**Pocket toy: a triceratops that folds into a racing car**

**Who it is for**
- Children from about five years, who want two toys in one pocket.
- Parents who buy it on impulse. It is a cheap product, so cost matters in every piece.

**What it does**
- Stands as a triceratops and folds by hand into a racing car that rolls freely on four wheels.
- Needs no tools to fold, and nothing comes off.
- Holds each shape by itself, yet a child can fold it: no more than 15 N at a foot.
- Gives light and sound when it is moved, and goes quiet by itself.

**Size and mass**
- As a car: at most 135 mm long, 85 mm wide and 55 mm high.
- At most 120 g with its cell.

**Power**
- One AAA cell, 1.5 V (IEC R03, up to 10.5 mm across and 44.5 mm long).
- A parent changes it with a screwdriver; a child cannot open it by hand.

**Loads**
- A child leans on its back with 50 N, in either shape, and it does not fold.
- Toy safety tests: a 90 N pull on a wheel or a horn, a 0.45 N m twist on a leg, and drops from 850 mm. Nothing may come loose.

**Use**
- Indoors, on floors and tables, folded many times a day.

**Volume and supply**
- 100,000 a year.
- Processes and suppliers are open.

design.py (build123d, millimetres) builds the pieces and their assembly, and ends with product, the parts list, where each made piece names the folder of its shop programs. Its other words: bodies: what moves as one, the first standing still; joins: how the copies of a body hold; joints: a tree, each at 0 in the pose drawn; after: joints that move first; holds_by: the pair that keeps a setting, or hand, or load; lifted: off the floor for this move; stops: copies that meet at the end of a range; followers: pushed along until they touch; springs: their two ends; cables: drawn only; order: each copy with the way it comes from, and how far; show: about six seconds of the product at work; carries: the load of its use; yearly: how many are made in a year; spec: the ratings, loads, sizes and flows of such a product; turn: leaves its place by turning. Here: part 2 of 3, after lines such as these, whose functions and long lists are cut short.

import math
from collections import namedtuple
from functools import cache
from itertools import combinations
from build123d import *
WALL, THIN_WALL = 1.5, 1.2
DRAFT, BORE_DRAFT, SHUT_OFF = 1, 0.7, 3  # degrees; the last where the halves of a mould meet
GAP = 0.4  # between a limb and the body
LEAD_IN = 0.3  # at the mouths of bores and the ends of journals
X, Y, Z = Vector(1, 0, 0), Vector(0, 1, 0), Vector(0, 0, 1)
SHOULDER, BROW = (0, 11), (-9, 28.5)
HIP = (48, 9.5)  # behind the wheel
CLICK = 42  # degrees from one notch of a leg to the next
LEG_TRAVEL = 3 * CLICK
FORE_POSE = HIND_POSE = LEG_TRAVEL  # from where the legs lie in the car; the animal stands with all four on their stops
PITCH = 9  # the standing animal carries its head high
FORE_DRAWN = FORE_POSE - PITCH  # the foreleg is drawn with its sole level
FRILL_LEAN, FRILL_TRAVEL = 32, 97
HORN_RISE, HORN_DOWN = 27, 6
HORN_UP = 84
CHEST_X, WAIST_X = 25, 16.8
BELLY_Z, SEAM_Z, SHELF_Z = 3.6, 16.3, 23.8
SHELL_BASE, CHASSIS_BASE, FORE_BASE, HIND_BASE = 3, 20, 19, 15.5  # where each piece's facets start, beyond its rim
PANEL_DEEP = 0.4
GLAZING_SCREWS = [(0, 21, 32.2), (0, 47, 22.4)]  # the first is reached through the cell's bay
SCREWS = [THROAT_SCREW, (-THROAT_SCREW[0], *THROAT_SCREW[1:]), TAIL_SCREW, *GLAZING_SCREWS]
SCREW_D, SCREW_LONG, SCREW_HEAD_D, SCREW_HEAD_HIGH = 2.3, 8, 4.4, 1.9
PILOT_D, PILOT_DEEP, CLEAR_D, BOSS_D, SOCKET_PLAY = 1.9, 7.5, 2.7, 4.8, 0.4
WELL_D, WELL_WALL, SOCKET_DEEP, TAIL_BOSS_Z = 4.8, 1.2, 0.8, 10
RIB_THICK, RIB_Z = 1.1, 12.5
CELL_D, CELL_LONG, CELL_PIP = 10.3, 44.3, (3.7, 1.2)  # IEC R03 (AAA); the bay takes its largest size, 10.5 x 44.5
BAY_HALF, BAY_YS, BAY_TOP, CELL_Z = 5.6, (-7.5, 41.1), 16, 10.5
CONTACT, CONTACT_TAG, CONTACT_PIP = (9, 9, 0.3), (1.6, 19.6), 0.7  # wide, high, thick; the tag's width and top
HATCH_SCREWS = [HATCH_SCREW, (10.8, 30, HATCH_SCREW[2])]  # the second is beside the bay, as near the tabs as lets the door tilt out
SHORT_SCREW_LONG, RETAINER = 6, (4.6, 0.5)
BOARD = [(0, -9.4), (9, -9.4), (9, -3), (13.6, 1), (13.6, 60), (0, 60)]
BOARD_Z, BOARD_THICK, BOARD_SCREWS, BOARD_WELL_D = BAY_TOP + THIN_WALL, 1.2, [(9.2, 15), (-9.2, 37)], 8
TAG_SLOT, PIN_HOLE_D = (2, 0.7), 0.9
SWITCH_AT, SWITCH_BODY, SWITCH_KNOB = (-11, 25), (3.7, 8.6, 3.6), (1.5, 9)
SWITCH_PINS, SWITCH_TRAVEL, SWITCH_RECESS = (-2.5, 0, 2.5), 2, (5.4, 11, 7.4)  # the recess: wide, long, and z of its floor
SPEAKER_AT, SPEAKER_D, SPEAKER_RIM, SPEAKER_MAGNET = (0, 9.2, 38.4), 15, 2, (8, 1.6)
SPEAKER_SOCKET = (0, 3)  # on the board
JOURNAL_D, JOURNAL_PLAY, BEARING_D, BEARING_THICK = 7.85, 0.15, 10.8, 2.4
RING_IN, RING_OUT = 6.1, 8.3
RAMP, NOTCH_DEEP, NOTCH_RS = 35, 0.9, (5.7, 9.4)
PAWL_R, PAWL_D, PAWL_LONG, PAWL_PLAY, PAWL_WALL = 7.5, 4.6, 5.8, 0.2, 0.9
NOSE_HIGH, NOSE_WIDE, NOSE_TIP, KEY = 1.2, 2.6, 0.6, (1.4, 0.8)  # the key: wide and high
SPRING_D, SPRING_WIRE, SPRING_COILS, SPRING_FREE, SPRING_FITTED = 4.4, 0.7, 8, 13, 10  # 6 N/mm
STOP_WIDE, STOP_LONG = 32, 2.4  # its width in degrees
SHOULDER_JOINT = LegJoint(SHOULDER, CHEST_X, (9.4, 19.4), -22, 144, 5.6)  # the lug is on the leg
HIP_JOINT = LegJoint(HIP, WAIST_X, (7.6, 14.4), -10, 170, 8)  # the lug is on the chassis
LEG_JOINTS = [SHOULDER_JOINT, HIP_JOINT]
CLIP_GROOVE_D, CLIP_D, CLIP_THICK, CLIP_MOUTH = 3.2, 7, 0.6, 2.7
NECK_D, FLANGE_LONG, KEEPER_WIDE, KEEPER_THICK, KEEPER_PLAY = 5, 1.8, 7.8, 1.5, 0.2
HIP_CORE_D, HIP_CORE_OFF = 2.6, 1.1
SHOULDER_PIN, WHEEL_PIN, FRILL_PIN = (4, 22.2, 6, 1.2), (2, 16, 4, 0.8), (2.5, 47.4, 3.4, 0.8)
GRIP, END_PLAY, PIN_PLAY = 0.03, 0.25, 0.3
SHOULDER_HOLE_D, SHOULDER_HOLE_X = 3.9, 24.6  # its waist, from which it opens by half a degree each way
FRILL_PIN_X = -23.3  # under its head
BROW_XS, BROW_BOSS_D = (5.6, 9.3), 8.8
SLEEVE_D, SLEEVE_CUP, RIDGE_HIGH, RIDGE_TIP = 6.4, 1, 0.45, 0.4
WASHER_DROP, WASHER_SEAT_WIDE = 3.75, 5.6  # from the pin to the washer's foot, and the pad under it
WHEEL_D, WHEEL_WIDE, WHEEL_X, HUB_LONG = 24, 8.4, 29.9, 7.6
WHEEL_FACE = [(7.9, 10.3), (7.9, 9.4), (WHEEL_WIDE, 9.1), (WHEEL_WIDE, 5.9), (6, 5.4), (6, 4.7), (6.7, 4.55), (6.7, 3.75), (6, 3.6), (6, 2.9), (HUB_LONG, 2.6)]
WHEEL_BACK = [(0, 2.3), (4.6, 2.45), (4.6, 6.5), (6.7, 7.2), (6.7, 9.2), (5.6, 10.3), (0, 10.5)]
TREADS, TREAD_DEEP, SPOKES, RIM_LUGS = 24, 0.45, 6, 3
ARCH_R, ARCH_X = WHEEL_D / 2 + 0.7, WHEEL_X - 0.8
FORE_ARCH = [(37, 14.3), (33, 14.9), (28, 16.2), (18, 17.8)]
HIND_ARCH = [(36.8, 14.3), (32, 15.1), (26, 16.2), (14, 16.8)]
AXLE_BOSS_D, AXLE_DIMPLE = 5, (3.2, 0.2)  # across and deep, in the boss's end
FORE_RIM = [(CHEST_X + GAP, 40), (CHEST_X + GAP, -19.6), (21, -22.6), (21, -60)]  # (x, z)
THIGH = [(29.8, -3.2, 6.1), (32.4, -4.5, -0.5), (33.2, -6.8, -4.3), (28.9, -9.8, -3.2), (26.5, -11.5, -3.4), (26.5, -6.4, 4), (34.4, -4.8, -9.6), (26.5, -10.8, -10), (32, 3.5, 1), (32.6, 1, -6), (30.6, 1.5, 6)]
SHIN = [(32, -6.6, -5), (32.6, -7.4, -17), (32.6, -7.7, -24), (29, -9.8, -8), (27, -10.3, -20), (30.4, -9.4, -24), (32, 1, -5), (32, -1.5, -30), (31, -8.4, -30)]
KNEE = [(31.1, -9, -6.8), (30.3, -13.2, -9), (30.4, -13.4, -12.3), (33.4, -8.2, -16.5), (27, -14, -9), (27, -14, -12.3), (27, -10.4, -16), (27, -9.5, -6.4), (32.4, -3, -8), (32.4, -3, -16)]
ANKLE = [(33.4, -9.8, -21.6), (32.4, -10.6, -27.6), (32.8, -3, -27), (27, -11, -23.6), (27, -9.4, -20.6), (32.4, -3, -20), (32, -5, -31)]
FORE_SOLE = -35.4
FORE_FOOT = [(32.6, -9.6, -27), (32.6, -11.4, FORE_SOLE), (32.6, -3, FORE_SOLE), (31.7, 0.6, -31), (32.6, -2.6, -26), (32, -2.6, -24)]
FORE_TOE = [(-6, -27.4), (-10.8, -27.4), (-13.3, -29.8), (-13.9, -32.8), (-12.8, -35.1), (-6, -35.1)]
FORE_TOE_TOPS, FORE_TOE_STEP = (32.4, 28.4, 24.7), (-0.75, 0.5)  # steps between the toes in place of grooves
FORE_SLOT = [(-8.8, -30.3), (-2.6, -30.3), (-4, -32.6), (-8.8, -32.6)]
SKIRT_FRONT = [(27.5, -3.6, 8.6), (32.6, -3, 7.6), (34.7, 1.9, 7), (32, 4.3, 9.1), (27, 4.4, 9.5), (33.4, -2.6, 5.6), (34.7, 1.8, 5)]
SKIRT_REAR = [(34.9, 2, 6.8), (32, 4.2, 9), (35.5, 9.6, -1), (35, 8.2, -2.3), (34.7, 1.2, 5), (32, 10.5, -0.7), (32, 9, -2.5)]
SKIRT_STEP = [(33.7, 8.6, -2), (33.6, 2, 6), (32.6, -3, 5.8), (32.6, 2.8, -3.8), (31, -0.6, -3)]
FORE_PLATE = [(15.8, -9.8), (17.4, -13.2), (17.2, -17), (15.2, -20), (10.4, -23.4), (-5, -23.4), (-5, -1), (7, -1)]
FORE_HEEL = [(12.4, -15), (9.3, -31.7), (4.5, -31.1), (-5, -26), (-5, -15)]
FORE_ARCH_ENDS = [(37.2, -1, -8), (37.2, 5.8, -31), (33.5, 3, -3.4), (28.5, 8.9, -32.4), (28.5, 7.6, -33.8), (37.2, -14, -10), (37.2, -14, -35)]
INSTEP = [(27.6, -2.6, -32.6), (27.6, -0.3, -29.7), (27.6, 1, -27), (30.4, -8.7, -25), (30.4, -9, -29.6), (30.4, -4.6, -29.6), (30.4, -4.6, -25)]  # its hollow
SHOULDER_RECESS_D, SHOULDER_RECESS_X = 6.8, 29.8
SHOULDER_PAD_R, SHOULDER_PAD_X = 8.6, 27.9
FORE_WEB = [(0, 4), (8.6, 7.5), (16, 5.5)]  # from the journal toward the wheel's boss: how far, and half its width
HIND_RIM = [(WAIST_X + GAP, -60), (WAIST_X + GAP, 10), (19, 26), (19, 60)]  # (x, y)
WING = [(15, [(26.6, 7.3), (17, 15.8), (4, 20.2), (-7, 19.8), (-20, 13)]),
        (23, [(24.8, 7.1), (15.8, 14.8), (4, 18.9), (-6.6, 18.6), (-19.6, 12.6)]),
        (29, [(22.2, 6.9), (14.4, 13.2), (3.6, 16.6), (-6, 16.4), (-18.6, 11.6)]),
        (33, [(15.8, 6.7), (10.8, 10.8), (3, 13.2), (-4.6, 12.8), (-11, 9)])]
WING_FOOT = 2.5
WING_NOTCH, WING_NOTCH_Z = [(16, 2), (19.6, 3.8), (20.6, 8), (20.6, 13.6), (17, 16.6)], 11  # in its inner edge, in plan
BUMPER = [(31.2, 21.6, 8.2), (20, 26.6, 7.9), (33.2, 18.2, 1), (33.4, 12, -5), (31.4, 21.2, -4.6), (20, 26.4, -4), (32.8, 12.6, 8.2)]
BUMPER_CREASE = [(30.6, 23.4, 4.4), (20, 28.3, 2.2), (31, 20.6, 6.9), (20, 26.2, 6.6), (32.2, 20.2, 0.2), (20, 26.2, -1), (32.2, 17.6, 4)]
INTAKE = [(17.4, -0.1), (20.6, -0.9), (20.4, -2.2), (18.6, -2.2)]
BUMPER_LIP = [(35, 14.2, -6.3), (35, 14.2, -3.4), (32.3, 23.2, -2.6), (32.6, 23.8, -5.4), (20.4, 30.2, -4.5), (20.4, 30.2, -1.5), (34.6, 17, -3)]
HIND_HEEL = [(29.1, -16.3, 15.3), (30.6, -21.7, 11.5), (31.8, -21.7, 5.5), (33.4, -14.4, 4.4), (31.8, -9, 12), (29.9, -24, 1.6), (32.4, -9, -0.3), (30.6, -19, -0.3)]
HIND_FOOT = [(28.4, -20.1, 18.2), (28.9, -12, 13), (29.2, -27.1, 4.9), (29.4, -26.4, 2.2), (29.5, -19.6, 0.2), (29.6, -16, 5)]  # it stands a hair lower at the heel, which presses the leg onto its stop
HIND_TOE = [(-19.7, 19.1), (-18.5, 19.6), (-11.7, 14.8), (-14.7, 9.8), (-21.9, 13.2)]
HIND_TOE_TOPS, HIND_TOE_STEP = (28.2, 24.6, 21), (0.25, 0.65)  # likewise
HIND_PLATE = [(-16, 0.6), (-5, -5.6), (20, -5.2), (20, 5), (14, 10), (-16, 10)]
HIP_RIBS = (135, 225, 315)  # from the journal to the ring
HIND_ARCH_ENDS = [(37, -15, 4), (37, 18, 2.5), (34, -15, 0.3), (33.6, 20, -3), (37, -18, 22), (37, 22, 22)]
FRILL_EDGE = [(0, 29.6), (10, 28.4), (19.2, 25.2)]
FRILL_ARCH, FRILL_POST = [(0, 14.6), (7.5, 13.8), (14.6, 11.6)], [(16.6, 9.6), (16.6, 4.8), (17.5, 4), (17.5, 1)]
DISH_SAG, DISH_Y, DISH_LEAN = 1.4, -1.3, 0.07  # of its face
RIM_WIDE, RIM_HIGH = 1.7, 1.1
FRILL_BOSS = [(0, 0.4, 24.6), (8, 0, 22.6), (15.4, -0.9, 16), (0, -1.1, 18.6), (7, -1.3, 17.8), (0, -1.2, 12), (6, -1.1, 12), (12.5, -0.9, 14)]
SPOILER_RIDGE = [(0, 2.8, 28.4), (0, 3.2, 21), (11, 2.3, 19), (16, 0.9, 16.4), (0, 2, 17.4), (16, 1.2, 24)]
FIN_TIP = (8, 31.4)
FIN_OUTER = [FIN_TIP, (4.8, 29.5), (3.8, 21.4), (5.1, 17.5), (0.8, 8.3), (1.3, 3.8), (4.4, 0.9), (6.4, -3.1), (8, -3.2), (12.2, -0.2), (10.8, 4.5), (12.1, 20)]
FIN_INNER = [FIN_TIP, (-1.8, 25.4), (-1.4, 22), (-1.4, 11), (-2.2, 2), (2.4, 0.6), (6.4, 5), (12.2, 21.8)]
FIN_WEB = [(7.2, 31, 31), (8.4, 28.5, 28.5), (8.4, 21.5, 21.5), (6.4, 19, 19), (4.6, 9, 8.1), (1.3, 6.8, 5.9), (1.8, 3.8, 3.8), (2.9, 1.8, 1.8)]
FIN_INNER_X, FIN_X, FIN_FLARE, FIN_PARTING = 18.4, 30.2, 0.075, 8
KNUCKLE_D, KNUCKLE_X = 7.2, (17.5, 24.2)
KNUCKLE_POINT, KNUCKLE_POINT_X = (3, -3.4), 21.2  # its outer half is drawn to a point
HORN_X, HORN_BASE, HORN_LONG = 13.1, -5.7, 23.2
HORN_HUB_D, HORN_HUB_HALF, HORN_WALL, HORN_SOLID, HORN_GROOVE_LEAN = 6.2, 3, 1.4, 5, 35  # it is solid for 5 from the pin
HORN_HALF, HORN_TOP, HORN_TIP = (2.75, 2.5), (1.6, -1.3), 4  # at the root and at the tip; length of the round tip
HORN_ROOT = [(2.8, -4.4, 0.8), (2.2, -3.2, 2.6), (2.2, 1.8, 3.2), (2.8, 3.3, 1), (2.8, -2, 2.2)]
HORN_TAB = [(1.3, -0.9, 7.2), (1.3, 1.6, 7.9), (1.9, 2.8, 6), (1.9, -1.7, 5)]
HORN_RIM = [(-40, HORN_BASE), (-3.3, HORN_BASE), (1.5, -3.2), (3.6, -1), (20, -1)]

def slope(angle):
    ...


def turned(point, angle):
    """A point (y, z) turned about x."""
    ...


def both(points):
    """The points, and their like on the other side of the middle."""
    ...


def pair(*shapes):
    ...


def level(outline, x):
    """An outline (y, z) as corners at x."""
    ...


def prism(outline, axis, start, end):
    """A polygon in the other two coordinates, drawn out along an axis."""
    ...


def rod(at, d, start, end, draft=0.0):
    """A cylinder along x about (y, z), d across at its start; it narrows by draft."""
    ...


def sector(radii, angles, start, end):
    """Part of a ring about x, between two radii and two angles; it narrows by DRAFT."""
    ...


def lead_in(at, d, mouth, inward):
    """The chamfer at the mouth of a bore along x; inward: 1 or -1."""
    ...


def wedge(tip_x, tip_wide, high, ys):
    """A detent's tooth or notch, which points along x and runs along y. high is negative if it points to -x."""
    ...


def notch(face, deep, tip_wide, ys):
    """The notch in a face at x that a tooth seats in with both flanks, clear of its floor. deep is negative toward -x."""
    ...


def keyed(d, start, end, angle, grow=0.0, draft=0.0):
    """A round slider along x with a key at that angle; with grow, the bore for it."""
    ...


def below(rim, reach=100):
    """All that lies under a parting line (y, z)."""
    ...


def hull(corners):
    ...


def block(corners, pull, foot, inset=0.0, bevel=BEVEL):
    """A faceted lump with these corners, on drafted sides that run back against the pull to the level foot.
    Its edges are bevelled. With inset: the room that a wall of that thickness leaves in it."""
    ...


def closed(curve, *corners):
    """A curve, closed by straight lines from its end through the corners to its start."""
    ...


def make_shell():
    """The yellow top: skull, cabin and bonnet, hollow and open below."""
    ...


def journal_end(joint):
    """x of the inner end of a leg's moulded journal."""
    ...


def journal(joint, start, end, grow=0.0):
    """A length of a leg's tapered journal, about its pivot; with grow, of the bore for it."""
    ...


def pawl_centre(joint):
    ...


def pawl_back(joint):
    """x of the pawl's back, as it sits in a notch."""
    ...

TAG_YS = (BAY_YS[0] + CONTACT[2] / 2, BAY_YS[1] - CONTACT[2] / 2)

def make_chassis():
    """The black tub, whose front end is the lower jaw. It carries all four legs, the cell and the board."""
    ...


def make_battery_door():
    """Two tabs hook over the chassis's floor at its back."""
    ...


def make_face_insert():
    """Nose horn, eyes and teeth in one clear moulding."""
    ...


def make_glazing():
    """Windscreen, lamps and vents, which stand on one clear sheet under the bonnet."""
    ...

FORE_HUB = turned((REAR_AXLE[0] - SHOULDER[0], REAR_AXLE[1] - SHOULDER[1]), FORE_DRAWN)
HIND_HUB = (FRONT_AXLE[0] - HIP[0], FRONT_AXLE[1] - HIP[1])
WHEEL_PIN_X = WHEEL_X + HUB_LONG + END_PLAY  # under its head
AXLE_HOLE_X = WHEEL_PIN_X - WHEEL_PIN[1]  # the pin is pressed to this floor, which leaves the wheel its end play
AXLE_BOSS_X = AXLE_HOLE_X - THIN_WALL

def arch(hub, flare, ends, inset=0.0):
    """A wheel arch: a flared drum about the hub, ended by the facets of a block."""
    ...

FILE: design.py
def toes(outline, tops, step, foot, inset=0.0):
    """Three toes side by side, each a step ahead of the one outside it, so that they leave the mould."""
    for k, top in enumerate(tops):
        toe = [(y + k * step[0], z + k * step[1] * (z > min(p[1] for p in outline))) for y, z in outline]
        my, mz = (sum(p[i] for p in toe) / len(toe) for i in (0, 1))
        yield block(level(toe, top - 0.9) + level([(my + (y - my) * 0.85, mz + (z - mz) * 0.85) for y, z in toe], top), X, foot, inset, 0)


def wing(inset=0.0):
    """The thigh, which is the car's front wing."""
    wires = []
    for x, crest in WING:
        low, x = WING_FOOT + inset + (x - WING[0][0]) * 0.03, x - 0.7 * inset
        top = [X * x + Vector(0, y, z) * (1 - inset / math.hypot(y, z)) for y, z in crest]
        wires.append(closed(Edge.make_spline(top), (x, top[-1].Y + 1, low), (x, top[0].Y - 1, low)))
    return Solid.make_loft(wires)


def wheel_well(hub, inset=0.0):
    return rod(hub, 2 * (ARCH_R + inset), ARCH_X - inset, 45, -DRAFT)


def fore_form(inset=0.0):
    with BuildPart() as form:
        for corners in (THIGH, SHIN, KNEE, ANKLE, FORE_FOOT, level(FORE_PLATE, ARCH_X), level(FORE_HEEL, ARCH_X)):
            add(block(corners, X, FORE_BASE, inset))
        add(list(toes(FORE_TOE, FORE_TOE_TOPS, FORE_TOE_STEP, FORE_BASE, inset)))
        add(arch(FORE_HUB, FORE_ARCH, FORE_ARCH_ENDS, inset))
        if inset:
            add(block(INSTEP, X, FORE_BASE, inset - WALL, 0))
        else:
            add([block(corners, X, FORE_BASE) for corners in (SKIRT_FRONT, SKIRT_REAR, SKIRT_STEP)])
            add([rod((0, 0), 2 * SHOULDER_PAD_R, 22, SHOULDER_PAD_X - 0.7, DRAFT), rod((0, 0), 2 * SHOULDER_PAD_R - 0.2, SHOULDER_PAD_X - 0.7, SHOULDER_PAD_X, 45)])
        add(wheel_well(FORE_HUB, inset), mode=Mode.SUBTRACT)
        add(rod((0, 0), SHOULDER_RECESS_D + 2 * inset, SHOULDER_RECESS_X - inset, 40, -2), mode=Mode.SUBTRACT)
    return form.part


def hind_form(inset=0.0):
    with BuildPart() as form:
        add(wing(inset))
        for corners in (BUMPER, BUMPER_CREASE, HIND_HEEL, HIND_FOOT, level(HIND_PLATE, ARCH_X)):
            add(block(corners, X, HIND_BASE, inset))
        add(list(toes(HIND_TOE, HIND_TOE_TOPS, HIND_TOE_STEP, HIND_BASE, inset)))
        add(arch(HIND_HUB, HIND_ARCH, HIND_ARCH_ENDS, inset))
        if not inset:
            add([block(BUMPER_LIP, X, HIND_BASE), rod((0, 0), 2 * RING_OUT + 0.3, 16, ARCH_X - 0.3, DRAFT)])
        add(wheel_well(HIND_HUB, inset), mode=Mode.SUBTRACT)
    return form.part


def inside_fore():
    return prism([*FORE_RIM, (-40, -60), (-40, 40)], Y, -60, 60)


def inside_hind():
    return prism([*HIND_RIM, (-40, 60), (-40, -60)], Z, -60, 60).fuse(prism(WING_NOTCH, Z, WING_NOTCH_Z, 30))


def ring_cuts(joint, drawn):
    """The four notches of a leg's ring, and at the hip the gap in which the stop lug runs. drawn: the leg's angle from the car."""
    face, last = joint.wall + GAP, joint.stop_at + drawn + STOP_WIDE / 2
    cuts = [notch(face, NOTCH_DEEP, NOSE_TIP, NOTCH_RS).rotate(Axis.X, joint.pawl_at + drawn - k * CLICK) for k in range(4)]
    if joint is HIP_JOINT:
        cuts.append(sector((RING_IN - 1, joint.stop_r + 1), (last - STOP_WIDE - LEG_TRAVEL, last), face - 0.1, face + STOP_LONG + 0.2))
    return cuts


def leg_shell(form, inside, joint, hub):
    """A leg's shell with its journal, detent ring and wheel boss."""
    face, end, floor = joint.wall + GAP, journal_end(joint), ARCH_X - WALL
    ring, bore = rod((0, 0), 2 * RING_OUT, face, 40, -DRAFT), rod((0, 0), 2 * RING_IN, face, 40, DRAFT)
    with BuildPart() as leg:
        add(form())
        add([form(WALL).cut(ring.cut(bore)), inside], mode=Mode.SUBTRACT)
        add(ring.split(Plane.YZ.offset(floor), Keep.BOTTOM))
        add(bore.split(Plane.YZ.offset(floor), Keep.BOTTOM), mode=Mode.SUBTRACT)
        add([journal(joint, end + LEAD_IN, floor + 1), rod((0, 0), JOURNAL_D, end + LEAD_IN, end, 45)])
        add([rod((0, 0), JOURNAL_D + 2, floor + 0.1, end, draft) for end, draft in ((floor - 0.9, 45), (floor + 1, -DRAFT))])  # at the journal's root
        add(rod(hub, AXLE_BOSS_D, AXLE_BOSS_X, ARCH_X - 0.6, -DRAFT))
        add(rod(hub, AXLE_BOSS_D, ARCH_X - 1, WHEEL_X - END_PLAY, 10))
    return leg.part


def axle_hole(hub):
    return [rod(hub, WHEEL_PIN[0] - GRIP, AXLE_HOLE_X, WHEEL_X), lead_in(hub, WHEEL_PIN[0], WHEEL_X - END_PLAY, -1)]


def skirt_pocket(grow=0.0):
    """Cores out the skirt between the shoulder's recess and the detent ring."""
    inner, outer = SHOULDER_RECESS_D / 2 + 1.4 - grow, RING_IN - 0.2 + grow
    with BuildPart() as pocket:
        with BuildSketch(Plane.YZ.offset(27)):
            SlotArc(Edge.make_circle((inner + outer) / 2, start_angle=10, end_angle=85), outer - inner)
        extrude(amount=4.2 + grow, taper=DRAFT)
    return pocket.solid()


def fore_web(foot=ARCH_X - 0.5):
    """Thickens the floor from the shoulder toward the wheel, and runs out at the wheel's boss."""
    face, toward = CHEST_X + GAP + 0.1, math.degrees(math.atan2(*FORE_HUB[::-1]))
    corners = [(x, *turned((r, side * half), toward)) for (r, half), x in zip(FORE_WEB, (face, face, ARCH_X - WALL - 0.3)) for side in (-1, 1)]
    return block(corners, -X, foot, bevel=0)


@cache
def make_left_foreleg():
    joint, face = SHOULDER_JOINT, CHEST_X + GAP
    lug = joint.stop_at + FORE_DRAWN
    with BuildPart() as leg:
        add(leg_shell(fore_form, inside_fore(), joint, FORE_HUB))
        add(fore_web(FORE_ARCH[0][0]).intersect(fore_form(WALL / 2)))
        add([fore_web(), sector((3, joint.stop_r), (lug - STOP_WIDE / 2, lug + STOP_WIDE / 2), ARCH_X - 1, face - GAP - STOP_LONG)])
        dimple = rod(FORE_HUB, AXLE_DIMPLE[0], AXLE_BOSS_X, AXLE_BOSS_X + AXLE_DIMPLE[1], 30)
        pin_hole = [*(rod((0, 0), SHOULDER_HOLE_D, SHOULDER_HOLE_X, end, -0.5) for end in (journal_end(joint) - 1, SHOULDER_RECESS_X + 1)), lead_in((0, 0), SHOULDER_PIN[0] - 0.2, SHOULDER_RECESS_X, -1)]
        add([prism(FORE_SLOT, X, 28, 40), skirt_pocket(), dimple, *pin_hole, *axle_hole(FORE_HUB), *ring_cuts(joint, FORE_DRAWN)], mode=Mode.SUBTRACT)
    return leg.part


def hip_groove():
    """For the keeper."""
    start = journal_end(HIP_JOINT) + FLANGE_LONG
    return rod((0, 0), JOURNAL_D + 2, start, start + KEEPER_THICK + KEEPER_PLAY).cut(rod((0, 0), NECK_D, 0, 20))


def hip_cores():
    """The journal is cored from its end, and from behind the wheel, beside the wheel's pin."""
    beside = turned((-HIP_CORE_OFF, 0), math.degrees(math.atan2(*HIND_HUB[::-1])))
    return [rod((0, 0), HIP_CORE_D, journal_end(HIP_JOINT), AXLE_BOSS_X - 0.4, 0.5), rod(beside, HIP_CORE_D, ARCH_X + 0.1, AXLE_HOLE_X, DRAFT)]


@cache
def make_left_hind_leg():
    with BuildPart() as leg:
        add(leg_shell(hind_form, inside_hind(), HIP_JOINT, HIND_HUB))
        add(block(level(INTAKE, 30), -X, 36, bevel=0).cut(block(BUMPER, X, HIND_BASE, PANEL_DEEP + 0.1)), mode=Mode.SUBTRACT)
        # Ribs tie the wheel's boss and the journal to the ring
        for angle, half in [(math.degrees(math.atan2(*HIND_HUB[::-1])), 1.3), *((angle, RIB_THICK / 2) for angle in HIP_RIBS)]:
            tie = [turned((r, t), angle) for r in (3.6, RING_OUT - 1) for t in (-half, half)]
            add(block(level(tie, AXLE_HOLE_X), -X, ARCH_X - 1, bevel=0))
        add([hip_groove(), *hip_cores(), *axle_hole(HIND_HUB), *ring_cuts(HIP_JOINT, 0)], mode=Mode.SUBTRACT)
    return leg.part


def make_right_foreleg():
    with BuildPart() as leg:
        add(make_left_foreleg())
        mirror(about=Plane.YZ, mode=Mode.REPLACE)
    return leg.part


def make_right_hind_leg():
    with BuildPart() as leg:
        add(make_left_hind_leg())
        mirror(about=Plane.YZ, mode=Mode.REPLACE)
    return leg.part


def make_pawl():
    """Along x from its back."""
    with BuildPart() as pawl:
        add(keyed(PAWL_D, LEAD_IN, PAWL_LONG, 90, 0, -BORE_DRAFT))
        add(rod((0, 0), PAWL_D, LEAD_IN, 0, 45))
        add(wedge(PAWL_LONG + NOSE_HIGH, NOSE_TIP, NOSE_HIGH, (-NOSE_WIDE / 2, NOSE_WIDE / 2)).intersect(rod((0, 0), PAWL_D, 0, 10)))
        add(rod((0, 0), PAWL_D - 2.2, 0, PAWL_LONG - 1, DRAFT), mode=Mode.SUBTRACT)
    return pawl.part


def make_keeper():
    """A fork that drops over the neck of a hip's journal and stands on the chassis's floor. About the hip."""
    low, high, slot = BELLY_Z + WALL + 0.05 - HIP[1], BOARD_Z - 0.15 - HIP[1], NECK_D + KEEPER_PLAY
    with BuildPart() as keeper:
        with BuildSketch(Plane.YZ) as outline:
            with Locations((0, (low + high) / 2)):
                Rectangle(KEEPER_WIDE, high - low)
            with Locations((0, low)):
                SlotCenterToCenter(-2 * low, slot, rotation=90, mode=Mode.SUBTRACT)
            chamfer(outline.vertices().group_by(Axis.Y)[0], LEAD_IN)
            fillet(outline.vertices().group_by(Axis.Y)[-1], 1)
        extrude(amount=KEEPER_THICK)
    return keeper.part


def make_wheel():
    """A hollow tyre with a dished hub; three lugs on its face, and tread cuts round its shoulder."""
    r, bore = WHEEL_D / 2, (WHEEL_PIN[0] + PIN_PLAY) / 2
    with BuildPart() as wheel:
        with BuildSketch(Plane.XY):
            with BuildLine():
                Polyline(*WHEEL_FACE, (HUB_LONG, bore), (0, bore), *WHEEL_BACK, (0, r), (6.2, r - 0.12))
                RadiusArc((6.2, r - 0.12), WHEEL_FACE[0], 1.8)
            make_face()
        revolve(axis=Axis.X)
        lug = block(level([(8.8, -2.4), (9.9, -1.7), (10, 0), (9.9, 1.7), (8.8, 2.4)], WHEEL_WIDE - 0.05), X, 7.5, bevel=0)
        spoke = prism([(2.7, -0.5), (5.7, -0.5), (5.7, 0.5), (2.7, 0.5)], X, 5.5, 6.5)
        tread = hull([(x, y, z) for x, low, wide in ((3.6, r - 0.2, 0.1), (6.4, r - 0.12 - TREAD_DEEP, 0.5), (8.2, r - 1.5, 0.7)) for y in (low, r + 1) for z in (-wide, wide)])
        add([lug.rotate(Axis.X, 360 / RIM_LUGS * k) for k in range(RIM_LUGS)])
        add([spoke.rotate(Axis.X, 360 / SPOKES * k) for k in range(SPOKES)])
        add([tread.rotate(Axis.X, 360 / TREADS * k) for k in range(TREADS)], mode=Mode.SUBTRACT)
    return wheel.part


# Frill and horns

def dish(front, back):
    """The frill's dished plate, between two distances behind its face."""
    low, high = -40, 70
    with BuildPart() as plate:
        with BuildSketch(Plane.XY.offset(low)):
            with BuildLine():
                face = [(x, DISH_Y + DISH_LEAN * low - DISH_SAG * bool(x)) for x in (-20, 0, 20)]
                arcs = [ThreePointArc(*((x, y + depth) for x, y in face)) for depth in (front, back)]
                for end in (0, 1):
                    Line(arcs[0] @ end, arcs[1] @ end)
            make_face()
        extrude(amount=high - low, dir=(0, DISH_LEAN, 1))
    return plate.solid()


def frill_outline(lower=0.0):
    """The frill as seen from the front; lower drops its top edge."""
    edge = [(x, z - lower) for x, z in FRILL_EDGE]
    side = [edge[-1], (edge[-1][0], FRILL_POST[-1][1]), *FRILL_POST[::-1], FRILL_ARCH[-1]]
    with BuildPart() as outline:
        with BuildSketch(Plane.XZ):
            with BuildLine():
                for bow in (edge, FRILL_ARCH):
                    Spline(*((-x, z) for x, z in bow[:0:-1]), *bow)
                Polyline(*side)
                Polyline(*((-x, z) for x, z in side))
            make_face()
        extrude(amount=10, both=True)
    return outline.solid()


def fin_slab(faces):
    """A body across a fin, from rows of y, the x of its inner side, and the x of its outer side beyond the fin's flare."""
    return hull([(x, y, z) for y, inner, outer in faces for z in (-40, 70) for x in (inner, FIN_X + FIN_FLARE * z + outer)])


def fin_inner_x(y):
    return FIN_INNER_X + slope(SHUT_OFF) * y


def web_line(behind):
    """The line of a fin's web at a depth behind its front, carried on past its top."""
    line = [(y + behind, front + (back - front) * behind / WALL) for y, front, back in FIN_WEB]
    return [(line[0][0], 70), *line]


def fin_trough_side(y):
    return slope(SHUT_OFF) * y - 1.9


def fin_troughs():
    """The hollow in the front of a fin, and that in its back."""
    front = prism([(-20, 70), *web_line(0), (-20, FIN_WEB[-1][1])], X, 0, 50)
    back = prism([(20, 70), *web_line(WALL), (-20, FIN_WEB[-1][1]), (-20, -40), (20, -40)], X, 0, 50)
    return [front.intersect(fin_slab([(y, fin_inner_x(y) + 1.4, -1.55 - slope(DRAFT) * y) for y in (-20, 20)]))[0],
            back.intersect(fin_slab([(y, FIN_INNER_X + 2.05 - slope(DRAFT) * y, fin_trough_side(y)) for y in (-20, 20)]))[0]]


def frill_holes():
    """The left knuckle grips the pin's knurl; the right one lets it pass, and takes its head."""
    (d, _, head, _), (inner, outer) = FRILL_PIN, KNUCKLE_X
    passing = rod((0, 0), d + PIN_PLAY, 1 - inner, -outer, -BORE_DRAFT).fuse(rod((0, 0), head + PIN_PLAY, FRILL_PIN_X, -outer - 1))
    return [rod((0, 0), d - GRIP, inner - 1, outer + 1), passing]


def make_frill():
    """The frill, which is the car's spoiler: a dished plate between two hollow fins, on two knuckles."""
    with BuildPart() as frill:
        add(prism(FIN_OUTER, X, 25, 40))
        add(prism(FIN_INNER, X, 15, 25))
        add(prism(web_line(0)[1:] + web_line(WALL)[:0:-1], X, 15, 40).intersect(prism([FIN_TIP, (-5, FIN_TIP[1]), (-5, -5), (20, -5), (20, 11)], X, 0, 50)))
        add(fin_slab([(y, fin_inner_x(y), -slope(DRAFT) * abs(y - FIN_PARTING)) for y in (-5, FIN_PARTING, 15)]), mode=Mode.INTERSECT)
        add(fin_troughs(), mode=Mode.SUBTRACT)
        with BuildPart() as knuckle:
            add(rod((0, 0), KNUCKLE_D, *KNUCKLE_X))
            chamfer(knuckle.edges().filter_by(GeomType.CIRCLE).sort_by(Axis.X)[-1], 0.7)
            point = [(0.2, 0.03 - KNUCKLE_D / 2), KNUCKLE_POINT, (KNUCKLE_D / 2 - 0.05, -0.4), (0, 0)]
            add(hull([*level(point, KNUCKLE_POINT_X + 0.1), (KNUCKLE_POINT_X, 0, 0), *level(point, KNUCKLE_X[1] - 0.7), *level([(0.8 * y, 0.8 * z) for y, z in point], KNUCKLE_X[1] - 0.05)]))
            add(wedge(KNUCKLE_X[0] - RIDGE_HIGH, RIDGE_TIP, -RIDGE_HIGH, (-5, 5)).intersect(rod((0, 0), KNUCKLE_D - 0.4, 0, 30)))
        r, end, low = KNUCKLE_D / 2, KNUCKLE_X[1], FIN_WEB[-1][1]
        add(prism([(FIN_INNER_X + 1, low), (FIN_INNER_X + 1, r), (end - 0.7, r), (end, r - 0.7), (end, low)], Y, 0, 3.3))  # the knuckle's neck
        add(prism([(-1.4, low), (-1.4, r), (0, r), (0, low)], X, KNUCKLE_X[0] + 0.3, FIN_INNER_X + 1))
        mirror(about=Plane.YZ)
        add(frill_outline().intersect(dish(0, WALL)))
        add(frill_outline().cut(frill_outline(RIM_WIDE)).intersect(dish(-RIM_HIGH, 0.5)))
        add(block(both(FRILL_BOSS), -Y, 5, bevel=0).intersect(dish(-5, 0.7))[0].intersect(frill_outline()))
        add(block(both(SPOILER_RIDGE), Y, -5, bevel=0).intersect(dish(0.8, 9)))
        add(frill_holes(), mode=Mode.SUBTRACT)
    return frill.part


def horn_form(inset=0.0):
    """The horn tapers evenly to a round tip; with inset, the groove in its underside."""
    root, tip = HORN_SOLID if inset else 2, HORN_LONG - HORN_TIP
    rows = [(root + (tip - root) * k / 8, 1) for k in range(9)] + [(tip + (HORN_TIP - inset) * math.sin(a), math.cos(a)) for a in (0.4, 0.75, 1.05, 1.35)]
    wires = []
    for y, full in rows:
        half, top = (a + (b - a) * y / tip - inset for a, b in (HORN_HALF, HORN_TOP))
        half, top, low = half * full, HORN_BASE + (top - HORN_BASE) * (0.2 + 0.8 * full), HORN_BASE - 2 - inset
        side, lean = top - half * 0.75, bool(inset) * (2 + HORN_GROOVE_LEAN * max(1 - (y - root) / (tip - root), 0))
        left, crown, right, foot = ((x, -y - (z - HORN_BASE) * slope(lean), z) for x, z in ((-half * 0.95, side), (0, top), (half * 0.95, side), (half * 1.04, low)))
        wires.append(closed(Edge.make_three_point_arc(left, crown, right), *both([foot])))
    return Solid.make_loft(wires)


def horn_hole():
    d = FRILL_PIN[0] + PIN_PLAY
    return rod((0, 0), d, -4, 4).fuse(*pair(lead_in((0, 0), d, HORN_HUB_HALF, -1)))


def horn_notches():
    """In both faces of the hub, so that one horn serves both sides. The first is wide enough for it to lie down on the brow."""
    return pair(*(notch(HORN_HUB_HALF, -RIDGE_HIGH, RIDGE_TIP, (-3.5, 3.5)).rotate(Axis.X, HORN_RISE - at) for at in (HORN_DOWN, 0, -HORN_UP / 2, -HORN_UP)))


def make_horn():
    with BuildPart() as horn:
        add(horn_form())
        add([block(both(corners), Z, -8) for corners in (HORN_ROOT, HORN_TAB)])
        add(rod((0, 0), HORN_HUB_D, -HORN_HUB_HALF, HORN_HUB_HALF))
        add([horn_form(HORN_WALL), below(HORN_RIM), horn_hole(), *horn_notches()], mode=Mode.SUBTRACT)
    return horn.part

SLEEVE_X, WASHER_X = SPRING_FITTED / 2, HORN_X + HORN_HUB_HALF  # where the spring seats, and the washer's inner face
WASHER_TURN = FRILL_TRAVEL / 2 - FRILL_LEAN  # it stands midway between the frill's two places


def make_click_sleeve():
    """Along x from the spring's seat."""
    face, r = HORN_X - HORN_HUB_HALF - SLEEVE_X, (SLEEVE_D - 0.4) / 2
    with BuildPart() as sleeve:
        add(keyed(SLEEVE_D - 0.04, LEAD_IN - SLEEVE_CUP, face, 0, 0, -BORE_DRAFT))
        add(rod((0, 0), SLEEVE_D - 0.04, LEAD_IN - SLEEVE_CUP, -SLEEVE_CUP, 30))
        add(wedge(face + RIDGE_HIGH, RIDGE_TIP, RIDGE_HIGH, (-r, r)))
        add([rod((0, 0), SPRING_D + 0.2, -SLEEVE_CUP, 0), rod((0, 0), FRILL_PIN[0] + PIN_PLAY, 0, face + 1, -0.5)], mode=Mode.SUBTRACT)
        add([lead_in((0, 0), FRILL_PIN[0] + PIN_PLAY, 0, 1), rod((0, 0), FRILL_PIN[0] + 1.1, face, face + 1)], mode=Mode.SUBTRACT)
    return sleeve.part


def make_click_washer():
    """It carries on the knuckle's round, and stands on a flat foot of its full width. Its notches are open at the top,
    for the frill to slide on, and end short of the foot's corners. Along x from its plain face."""
    thick, d, end = KNUCKLE_X[0] - WASHER_X, FRILL_PIN[0] + PIN_PLAY, KNUCKLE_D / 2 + 0.2
    with BuildPart() as washer:
        with BuildSketch(Plane.YZ):
            Circle(KNUCKLE_D / 2)
            Rectangle(KNUCKLE_D, WASHER_DROP, align=(Align.CENTER, Align.MAX))
            Circle(d / 2, mode=Mode.SUBTRACT)
        extrude(amount=thick)
        add([notch(thick, -RIDGE_HIGH, RIDGE_TIP, (-side * end, side * 5)).rotate(Axis.X, side * FRILL_TRAVEL / 2) for side in (-1, 1)], mode=Mode.SUBTRACT)
    return washer.part


# Electrics

def make_board():
    """The bare board, in the body's x and y. It passes over two screw wells."""
    with BuildPart() as board:
        with BuildSketch():
            Polygon(*both(BOARD), align=None)
            for d, places in ((BOARD_WELL_D, [at[:2] for at in GLAZING_SCREWS]), (CLEAR_D, BOARD_SCREWS), (PIN_HOLE_D, [(SWITCH_AT[0], SWITCH_AT[1] + y) for y in SWITCH_PINS])):
                with Locations(*places):
                    Circle(d / 2, mode=Mode.SUBTRACT)
            with Locations(*((0, y) for y in TAG_YS)):
                SlotOverall(*TAG_SLOT, mode=Mode.SUBTRACT)
        extrude(amount=BOARD_THICK)
    return board.part


def make_cell():
    """Along z, its plus end up."""
    r, top, (pip, high) = CELL_D / 2, CELL_LONG - CELL_PIP[1], CELL_PIP
    return revolved([(0, 0), (r - 0.4, 0), (r, 0.5), (r, top - 0.5), (r - 0.4, top), (pip / 2, top), (pip / 2, top + high), (0, top + high)])


def contact(profile):
    """A plate with a solder tag, about the cell's axis; its pip or spring, a profile (r, y), points along y."""
    wide, high, thick = CONTACT
    with BuildPart() as plate:
        with BuildSketch(Plane.XZ):
            RectangleRounded(wide, high - 1, 1)
            Rectangle(CONTACT_TAG[0], CONTACT_TAG[1] - CELL_Z, align=(Align.CENTER, Align.MIN))
        extrude(amount=-thick)
        add(revolved(profile).rotate(Axis.X, -90))
    return plate.part


def make_plus_contact():
    top = CONTACT[2] + CONTACT_PIP
    return contact([(0, CONTACT[2]), (2.4, CONTACT[2]), (1.5, top), (0, top)])


def make_minus_contact():
    """Its conical spring, 7 high when free, is drawn as the cell presses it."""
    top = BAY_YS[1] - BAY_YS[0] - CONTACT[2] - CONTACT_PIP - CELL_LONG
    return contact([(3, CONTACT[2]), (3.5, CONTACT[2]), (2, top), (1.5, top)])


def make_switch():
    """It hangs under z = 0, its pins up."""
    (wide, long, high), knob = SWITCH_BODY, SWITCH_KNOB[0] + 0.1
    with BuildPart() as switch:
        Box(wide, long, high, align=(Align.CENTER, Align.CENTER, Align.MAX))
        with Locations((0, 0, -high + 1.2)):
            Box(wide - 0.8, knob + SWITCH_TRAVEL + 2, 1.1, mode=Mode.SUBTRACT)
        with Locations((0, 0, -high)):
            Box(knob, SWITCH_KNOB[0] + SWITCH_TRAVEL, 2, mode=Mode.SUBTRACT)
        with Locations(*((0, y, 0) for y in SWITCH_PINS)):
            Box(0.4, 0.6, BOARD_THICK + 1.2, align=(Align.CENTER, Align.CENTER, Align.MIN))
    return switch.part


def make_switch_knob():
    """Drawn at "off"."""
    (wide, _, high), (knob, long) = SWITCH_BODY, SWITCH_KNOB
    with BuildPart() as slider:
        with Locations((0, -SWITCH_TRAVEL / 2, -high + 1.2)):
            Box(wide - 0.9, knob + 1.8, 1)
            Box(knob, knob, long + 1.2, align=(Align.CENTER, Align.CENTER, Align.MAX))
    return slider.part


def make_speaker():
    """Its face at z = 0, its magnet below."""
    r, (magnet, high) = SPEAKER_D / 2, SPEAKER_MAGNET
    return revolved([(0, -0.4), (r - 1, -0.4), (r - 1, 0), (r, 0), (r, -SPEAKER_RIM), (magnet / 2, -SPEAKER_RIM), (magnet / 2, -SPEAKER_RIM - high), (0, -SPEAKER_RIM - high)])


# Pins, springs and screws: along z, the shank under z = 0

def pin_profile(d, long, head_d, head_high):
    return [(0, -long), (d / 2 - 0.3, -long), (d / 2, -long + 0.5), (d / 2, 0), (head_d / 2, 0), (head_d / 2, head_high - 0.3), (head_d / 2 - 0.3, head_high), (0, head_high)]


def revolved(profile):
    with BuildPart() as piece:
        with BuildSketch(Plane.XZ):
            Polygon(*profile, align=None)
        revolve(axis=Axis.Z)
    return piece.part


def make_wheel_pin():
    return revolved(pin_profile(*WHEEL_PIN))


CLIP_Z = SHOULDER_JOINT.bearings[0] - SHOULDER_RECESS_X  # the outer side of the shoulder pin's groove
CLIP_GROOVE = (CLIP_Z - CLIP_THICK - 0.05, CLIP_Z + 0.05)


def make_shoulder_pin():
    profile, r, neck = pin_profile(*SHOULDER_PIN), SHOULDER_PIN[0] / 2, CLIP_GROOVE_D / 2
    low, high = CLIP_GROOVE
    return revolved([*profile[:3], (r, low), (neck, low), (neck, high), (r, high), *profile[3:]])


def make_frill_pin():
    return revolved(pin_profile(*FRILL_PIN))


def make_spring():
    r = SPRING_D / 2
    return revolved([(r - SPRING_WIRE, 0), (r, 0), (r, SPRING_FITTED), (r - SPRING_WIRE, SPRING_FITTED)])


def make_clip():
    """Open toward +x."""
    with BuildPart() as clip:
        with BuildSketch():
            Circle(CLIP_D / 2)
            Circle(CLIP_GROOVE_D / 2, mode=Mode.SUBTRACT)
            Polygon((0, -CLIP_MOUTH / 2), (1.2, -CLIP_MOUTH / 2), (4, -1.9), (4, 1.9), (1.2, CLIP_MOUTH / 2), (0, CLIP_MOUTH / 2), align=None, mode=Mode.SUBTRACT)
        extrude(amount=CLIP_THICK)
    return clip.part


def make_retainer():
    d, thick = RETAINER
    return revolved([(SCREW_D / 2, 0), (d / 2, 0), (d / 2, thick), (SCREW_D / 2, thick)])


def make_screw(long=SCREW_LONG):
    r, head = SCREW_D / 2, SCREW_HEAD_D / 2
    with BuildPart() as screw:
        add(revolved([(0, -long), (0.25, -long), (r, 1.8 - long), (r, 0), (head, 0), (head, 1.1), (1.45, SCREW_HEAD_HIGH), (0, SCREW_HEAD_HIGH)]))
        with BuildSketch(Plane.XY.offset(SCREW_HEAD_HIGH)):
            Rectangle(2.4, 0.6)
            Rectangle(0.6, 2.4)
        extrude(amount=-1.1, mode=Mode.SUBTRACT)
    return screw.part


# Where everything stands

FLOOR = turned(SHOULDER, -PITCH)[1] + FORE_SOLE - 0.2  # the soles' inner edges
BODY = Pos(0, 0, -FLOOR) * Rot(-PITCH, 0, 0)
FORE = BODY * Pos(0, *SHOULDER) * Rot(FORE_POSE - FORE_DRAWN, 0, 0)
HIND = BODY * Pos(0, *HIP) * Rot(HIND_POSE, 0, 0)
FRILL = BODY * Pos(0, *BROW) * Rot(-FRILL_LEAN, 0, 0)
HORN = BODY * Pos(0, *BROW) * Rot(-HORN_RISE, 0, 0)
SIDES = {"left": 1, "right": -1}
HUBS = [(leg * Pos(0, *hub), side) for leg, hub in ((FORE, FORE_HUB), (HIND, HIND_HUB)) for side in SIDES.values()]
PAWLS = [(BODY * Pos(0, *pawl_centre(joint)) * Rot(joint.pawl_at, 0, 0), side, pawl_back(joint)) for joint in LEG_JOINTS for side in SIDES.values()]
HINGE = BODY * Pos(0, *BROW)
BOARD_TOP = BOARD_Z + BOARD_THICK

if __name__ == "__main__":
    wheel, horn, screw, short_screw = make_wheel(), make_horn(), make_screw(), make_screw(SHORT_SCREW_LONG)
    wheel_pin, shoulder_pin, clip, keeper, retainer = make_wheel_pin(), make_shoulder_pin(), make_clip(), make_keeper(), make_retainer()
    pawl, spring, sleeve, washer = make_pawl(), make_spring(), make_click_sleeve(), make_click_washer()
    assembly = Compound(children=[
        BODY * make_chassis(),  # Chassis-1
        BODY * make_shell(),  # Body shell-1
        BODY * make_face_insert(),  # Face insert-1
        BODY * make_glazing(),  # Glazing-1
        *[BODY * Pos(x, y, z - WELL_WALL) * Rot(180, 0, 0) * screw for x, y, z in SCREWS],  # Body screw
        FORE * make_left_foreleg(),  # Left foreleg-1
        FORE * make_right_foreleg(),  # Right foreleg-1
        HIND * make_left_hind_leg(),  # Left hind leg-1
        HIND * make_right_hind_leg(),  # Right hind leg-1
        *[FORE * Pos(side * SHOULDER_RECESS_X, 0, 0) * Rot(0, 90 * side, 0) * shoulder_pin for side in SIDES.values()],  # Shoulder pin
        *[BODY * Pos(side * (SHOULDER_JOINT.bearings[0] - CLIP_THICK / 2 - 0.05) - CLIP_THICK / 2, *SHOULDER) * Rot(0, 90, 0) * clip for side in SIDES.values()],  # Clip
        *[BODY * Pos(side * (HIP_JOINT.bearings[0] - KEEPER_THICK / 2) - KEEPER_THICK / 2, *HIP) * keeper for side in SIDES.values()],  # Keeper
        *[axis * Pos(side * x, 0, 0) * Rot(0, 0, 90 - 90 * side) * pawl for axis, side, x in PAWLS],  # Pawl
        *[axis * Pos(side * x, 0, 0) * Rot(0, -90 * side, 0) * spring for axis, side, x in PAWLS],  # Detent spring
        *[hub * Pos(side * WHEEL_X, 0, 0) * Rot(0, 0, 90 - 90 * side) * wheel for hub, side in HUBS],  # Wheel
        *[hub * Pos(side * WHEEL_PIN_X, 0, 0) * Rot(0, 90 * side, 0) * wheel_pin for hub, side in HUBS],  # Wheel pin
        FRILL * make_frill(),  # Frill-1
        *[HORN * Pos(side * HORN_X, 0, 0) * horn for side in SIDES.values()],  # Horn
        HINGE * Pos(-SLEEVE_X, 0, 0) * Rot(0, 90, 0) * spring,  # Detent spring-5
        *[HINGE * Pos(side * SLEEVE_X, 0, 0) * Rot(0, 90 - 90 * side, 0) * sleeve for side in SIDES.values()],  # Click sleeve
        *[HINGE * Pos(side * WASHER_X, 0, 0) * Rot(WASHER_TURN, 0, 90 - 90 * side) * washer for side in SIDES.values()],  # Click washer
        FRILL * Pos(FRILL_PIN_X, 0, 0) * Rot(0, -90, 0) * make_frill_pin(),  # Frill pin-1
        BODY * Pos(0, 0, BOARD_Z) * make_board(),  # Board-1
        *[BODY * Pos(x, y, BOARD_TOP) * short_screw for x, y in BOARD_SCREWS],  # Short screw
        BODY * Pos(*SWITCH_AT, BOARD_Z) * make_switch(),  # Switch-1
        BODY * Pos(*SWITCH_AT, BOARD_Z) * make_switch_knob(),  # Switch knob-1
        BODY * Pos(*SPEAKER_AT) * make_speaker(),  # Speaker-1
        BODY * Pos(0, BAY_YS[0], CELL_Z) * make_plus_contact(),  # Plus contact-1
        BODY * Pos(0, BAY_YS[1], CELL_Z) * Rot(0, 0, 180) * make_minus_contact(),  # Minus contact-1
        BODY * Pos(0, BAY_YS[0] + CONTACT[2] + CONTACT_PIP + CELL_LONG, CELL_Z) * Rot(90, 0, 0) * make_cell(),  # Cell-1
        BODY * make_battery_door(),  # Battery door-1
        BODY * Pos(*HATCH_SCREWS[0]) * Rot(180, 0, 0) * short_screw,  # Short screw-3
        BODY * Pos(*HATCH_SCREWS[1]) * Rot(180, 0, 0) * short_screw,  # Short screw-4
        BODY * Pos(*HATCH_SCREWS[0]) * Pos(0, 0, 1.05) * retainer,  # Screw retainer-1
        BODY * Pos(*HATCH_SCREWS[1]) * Pos(0, 0, 1.05) * retainer,  # Screw retainer-2
    ])


def spot(place, *point):
    return list((place * Pos(*point)).position)


def way(*direction):
    """A direction of the body, as it stands."""
    return [direction[0], *turned(direction[1:], -PITCH)]


ACROSS, UP, DOWN = [1, 0, 0], way(0, 0, 1), way(0, 0, -1)
# Each leg: the name of its hinge, its body and copy, its side, its joint, its angle from the car
LEGS = [(f"{hand} {hinge}", f"{hand} {leg}", f"{hand.title()} {leg}-1", side, joint, pose)
        for hinge, leg, joint, pose in zip(("shoulder", "hip"), ("foreleg", "hind leg"), LEG_JOINTS, (FORE_POSE, HIND_POSE)) for hand, side in SIDES.items()]
HANDS = [(n, hand, side) for n, (hand, side) in enumerate(SIDES.items(), 1)]
WHEELS = [f"{hand} {end} wheel" for end in ("rear", "front") for hand in SIDES]
HORNS = [f"{hand} horn" for hand in SIDES]
HORNS_DOWN = dict.fromkeys(HORNS, HORN_DOWN)
TOY_PULL, TOY_TWIST = 90, 0.45  # N, and N m on a leg's stop
YELLOW, BLACK, RED, CLEAR_RED = "#ffab0a plastic", "#26262e plastic", "#e0142c plastic", "#c01020 clear"
SWITCH = "slide switch SS12D00, 9 mm knob, 50 V 0.5 A"


def speaker_lead(side):
    (x, y, z), (plug_x, plug_y) = SPEAKER_AT, SPEAKER_SOCKET
    points = [((x + side * 5.6, y, z - SPEAKER_RIM), DOWN), ((side * 9.5, y + 7, 29), way(0, 1, -1)), ((side * 9, y + 13, 24), way(0, 0, -1)),
              ((side * 6.5, y + 5, 24), way(0, -1, 1)), ((side * 2, plug_y + 3, 28), way(0, -1, 0)), ((plug_x + side * 0.5, plug_y, BOARD_TOP + 4.3), DOWN)]
    return {"d": 0.8, "finish": "red plastic" if side > 0 else "black plastic", "through": [["body", spot(BODY, *point), heading] for point, heading in points]}


product = {
    "name": "Transforming triceratops car toy",
    "yearly": 100000,
    "pieces": {
        "Chassis": {"folder": "chassis", "material": "ABS", "finish": BLACK},
        "Body shell": {"folder": "shell", "material": "ABS", "finish": YELLOW},
        "Face insert": {"folder": "face_insert", "material": "PC", "finish": CLEAR_RED},
        "Glazing": {"folder": "glazing", "material": "PC", "finish": CLEAR_RED},
        "Left foreleg": {"folder": "left_foreleg", "material": "ABS", "finish": YELLOW},
        "Right foreleg": {"folder": "right_foreleg", "material": "ABS", "finish": YELLOW},
        "Left hind leg": {"folder": "left_hind_leg", "material": "ABS", "finish": YELLOW},
        "Right hind leg": {"folder": "right_hind_leg", "material": "ABS", "finish": YELLOW},
        "Wheel": {"folder": "wheel", "material": "ABS", "finish": BLACK},
        "Frill": {"folder": "frill", "material": "ABS", "finish": YELLOW},
        "Horn": {"folder": "horn", "material": "PC", "finish": RED},
        "Battery door": {"folder": "battery_door", "material": "ABS", "finish": BLACK},
        "Pawl": {"folder": "pawl", "material": "acetal (POM)", "finish": BLACK},
        "Keeper": {"folder": "keeper", "material": "acetal (POM)", "finish": BLACK},
        "Click sleeve": {"folder": "click_sleeve", "material": "acetal (POM)", "finish": YELLOW},
        "Click washer": {"folder": "click_washer", "material": "acetal (POM)", "finish": YELLOW},
        "Detent spring": {"folder": "detent_spring", "material": "spring steel", "finish": "blackened steel"},
        "Shoulder pin": {"folder": "shoulder_pin", "material": "bolt steel 23MnB4", "finish": "nickel"},
        "Wheel pin": {"folder": "wheel_pin", "material": "cold-heading steel C10C", "finish": "nickel"},
        "Frill pin": {"folder": "frill_pin", "material": "bolt steel 23MnB4", "finish": "nickel"},
        "Board": {"folder": "board", "material": "FR4"},
        "Body screw": {"bought": f"TAPPING {SCREW_D}x{SCREW_LONG}"},
        "Short screw": {"bought": f"TAPPING {SCREW_D}x{SHORT_SCREW_LONG}"},
        "Screw retainer": {"bought": f"nylon retaining washer for a {SCREW_D} screw", "material": "PA6", "finish": "white plastic"},
        "Clip": {"bought": f"DIN6799 {CLIP_GROOVE_D}"},
        "Cell": {"bought": "CELL AAA", "grams": 11.5},
        "Plus contact": {"bought": "AAA battery contact plate with solder tag", "material": "spring steel", "finish": "nickel", "grams": 0.2},
        "Minus contact": {"bought": "AAA battery contact with conical spring, 7 mm free, and solder tag", "material": "spring steel", "finish": "nickel", "grams": 0.3},
        "Switch": {"bought": SWITCH, "finish": "nickel", "grams": 0.3},
        "Switch knob": {"bought": SWITCH, "finish": BLACK, "grams": 0.05},
        "Speaker": {"bought": f"Mylar speaker {SPEAKER_D} mm, 32 ohm 0.25 W, with leads and a JST SH plug", "finish": BLACK, "grams": 1.2},
    },
    "bodies": {
        "body": ["Chassis-1", "Body shell-1", "Face insert-1", "Glazing-1"],
        **{leg: [copy, f"Wheel pin-{n}", *[f"Shoulder pin-{n}", f"Clip-{n}"] * (joint is SHOULDER_JOINT)] for n, (_, leg, copy, _, joint, _) in enumerate(LEGS, 1)},
        **{f"{hinge} pawl": [f"Pawl-{n}"] for n, (hinge, *_) in enumerate(LEGS, 1)},
        **{name: [f"Wheel-{n}"] for n, name in enumerate(WHEELS, 1)},
        "frill": ["Frill-1", "Frill pin-1"],
        **{f"{hand} {name}": [f"{piece}-{n}"] for n, hand, _ in HANDS for name, piece in (("washer", "Click washer"), ("horn", "Horn"), ("sleeve", "Click sleeve"))},
        "switch": ["Switch knob-1"],
    },
    "joins": [
        ["Frill pin-1", "Frill-1", "press"],
        *([f"Wheel pin-{n}", copy, "press"] for n, (_, _, copy, *_) in enumerate(LEGS, 1)),
        *([f"Shoulder pin-{n}", f"{hand.title()} foreleg-1", "press"] for n, hand, _ in HANDS),
        *([copy, "Board-1", "solder"] for copy in ("Plus contact-1", "Minus contact-1", "Switch-1")),
        ["Speaker-1", "Body shell-1", "glue"],
    ],
    # It is picked up to be folded: the horns go down and the frill over them before the forelegs come up.
    # As the frill leaves a notch, each washer carries its horn and sleeve inward along the pin.
    "joints": [
        *({"name": f"{hand} washer", "type": "slide", "on": "body", "moves": f"{hand} washer", "at": spot(HINGE, side * WASHER_X, 0, 0), "axis": [-side, 0, 0],
           "range": [0, RIDGE_HIGH]} for _, hand, side in HANDS),
        *({"name": f"{hand} horn", "type": "hinge", "on": f"{hand} washer", "moves": f"{hand} horn", "at": spot(HORN, side * HORN_X, 0, 0), "axis": ACROSS,
           "range": [-HORN_UP, HORN_DOWN], "holds_by": [f"Click sleeve-{n}", f"Horn-{n}"]} for n, hand, side in HANDS),
        *({"name": f"{hand} sleeve", "type": "slide", "on": "body", "moves": f"{hand} sleeve", "at": spot(HINGE, side * BROW_XS[1], 0, 0), "axis": [-side, 0, 0],
           "range": [0, 2 * RIDGE_HIGH]} for _, hand, side in HANDS),
        {"name": "frill", "type": "hinge", "on": "body", "moves": "frill", "at": spot(FRILL, 0, 0, 0), "axis": ACROSS,
         "range": [0, FRILL_TRAVEL], "after": HORNS_DOWN, "holds_by": ["Click washer-1", "Frill-1"]},
        *({"name": hinge, "type": "hinge", "on": "body", "moves": leg, "at": spot(BODY, side * joint.wall, *joint.pivot), "axis": ACROSS,
           "range": [-pose, LEG_TRAVEL - pose], "lifted": True, "holds_by": [f"Pawl-{n}", copy],
           **({"after": {**HORNS_DOWN, "frill": FRILL_TRAVEL}} if joint is SHOULDER_JOINT else {})} for n, (hinge, leg, copy, side, joint, pose) in enumerate(LEGS, 1)),
        *({"name": f"{hinge} pawl", "type": "slide", "on": "body", "moves": f"{hinge} pawl", "at": spot(axis, side * (x + PAWL_LONG / 2), 0, 0), "axis": [-side, 0, 0],
           "range": [0, NOTCH_DEEP]} for (hinge, *_), (axis, side, x) in zip(LEGS, PAWLS)),
        *({"name": name, "type": "hinge", "on": leg[1], "moves": name, "at": spot(hub, side * (WHEEL_X + HUB_LONG / 2), 0, 0), "axis": ACROSS}
          for name, leg, (hub, side) in zip(WHEELS, LEGS, HUBS)),
        {"name": "switch", "type": "slide", "on": "body", "moves": "switch", "at": spot(BODY, *SWITCH_AT, BOARD_Z - 2), "axis": way(0, 1, 0),
         "range": [0, SWITCH_TRAVEL], "holds_by": ["Switch-1", "Switch knob-1"]},
    ],
    "stops": [
        *({"joint": name, "at": end, "between": [f"Horn-{n}", "Body shell-1"]} for n, name in enumerate(HORNS, 1) for end in (-HORN_UP, HORN_DOWN)),
        {"joint": "frill", "at": 0, "between": ["Frill-1", "Body shell-1"]},
        {"joint": "frill", "at": FRILL_TRAVEL, "between": ["Frill-1", "Horn-1"]},
        *({"joint": hinge, "at": end, "between": [copy, "Chassis-1"]} for hinge, _, copy, *_, pose in LEGS for end in (-pose, LEG_TRAVEL - pose)),
        *({"joint": "switch", "at": end, "between": ["Switch knob-1", "Switch-1"]} for end in (0, SWITCH_TRAVEL)),
    ],
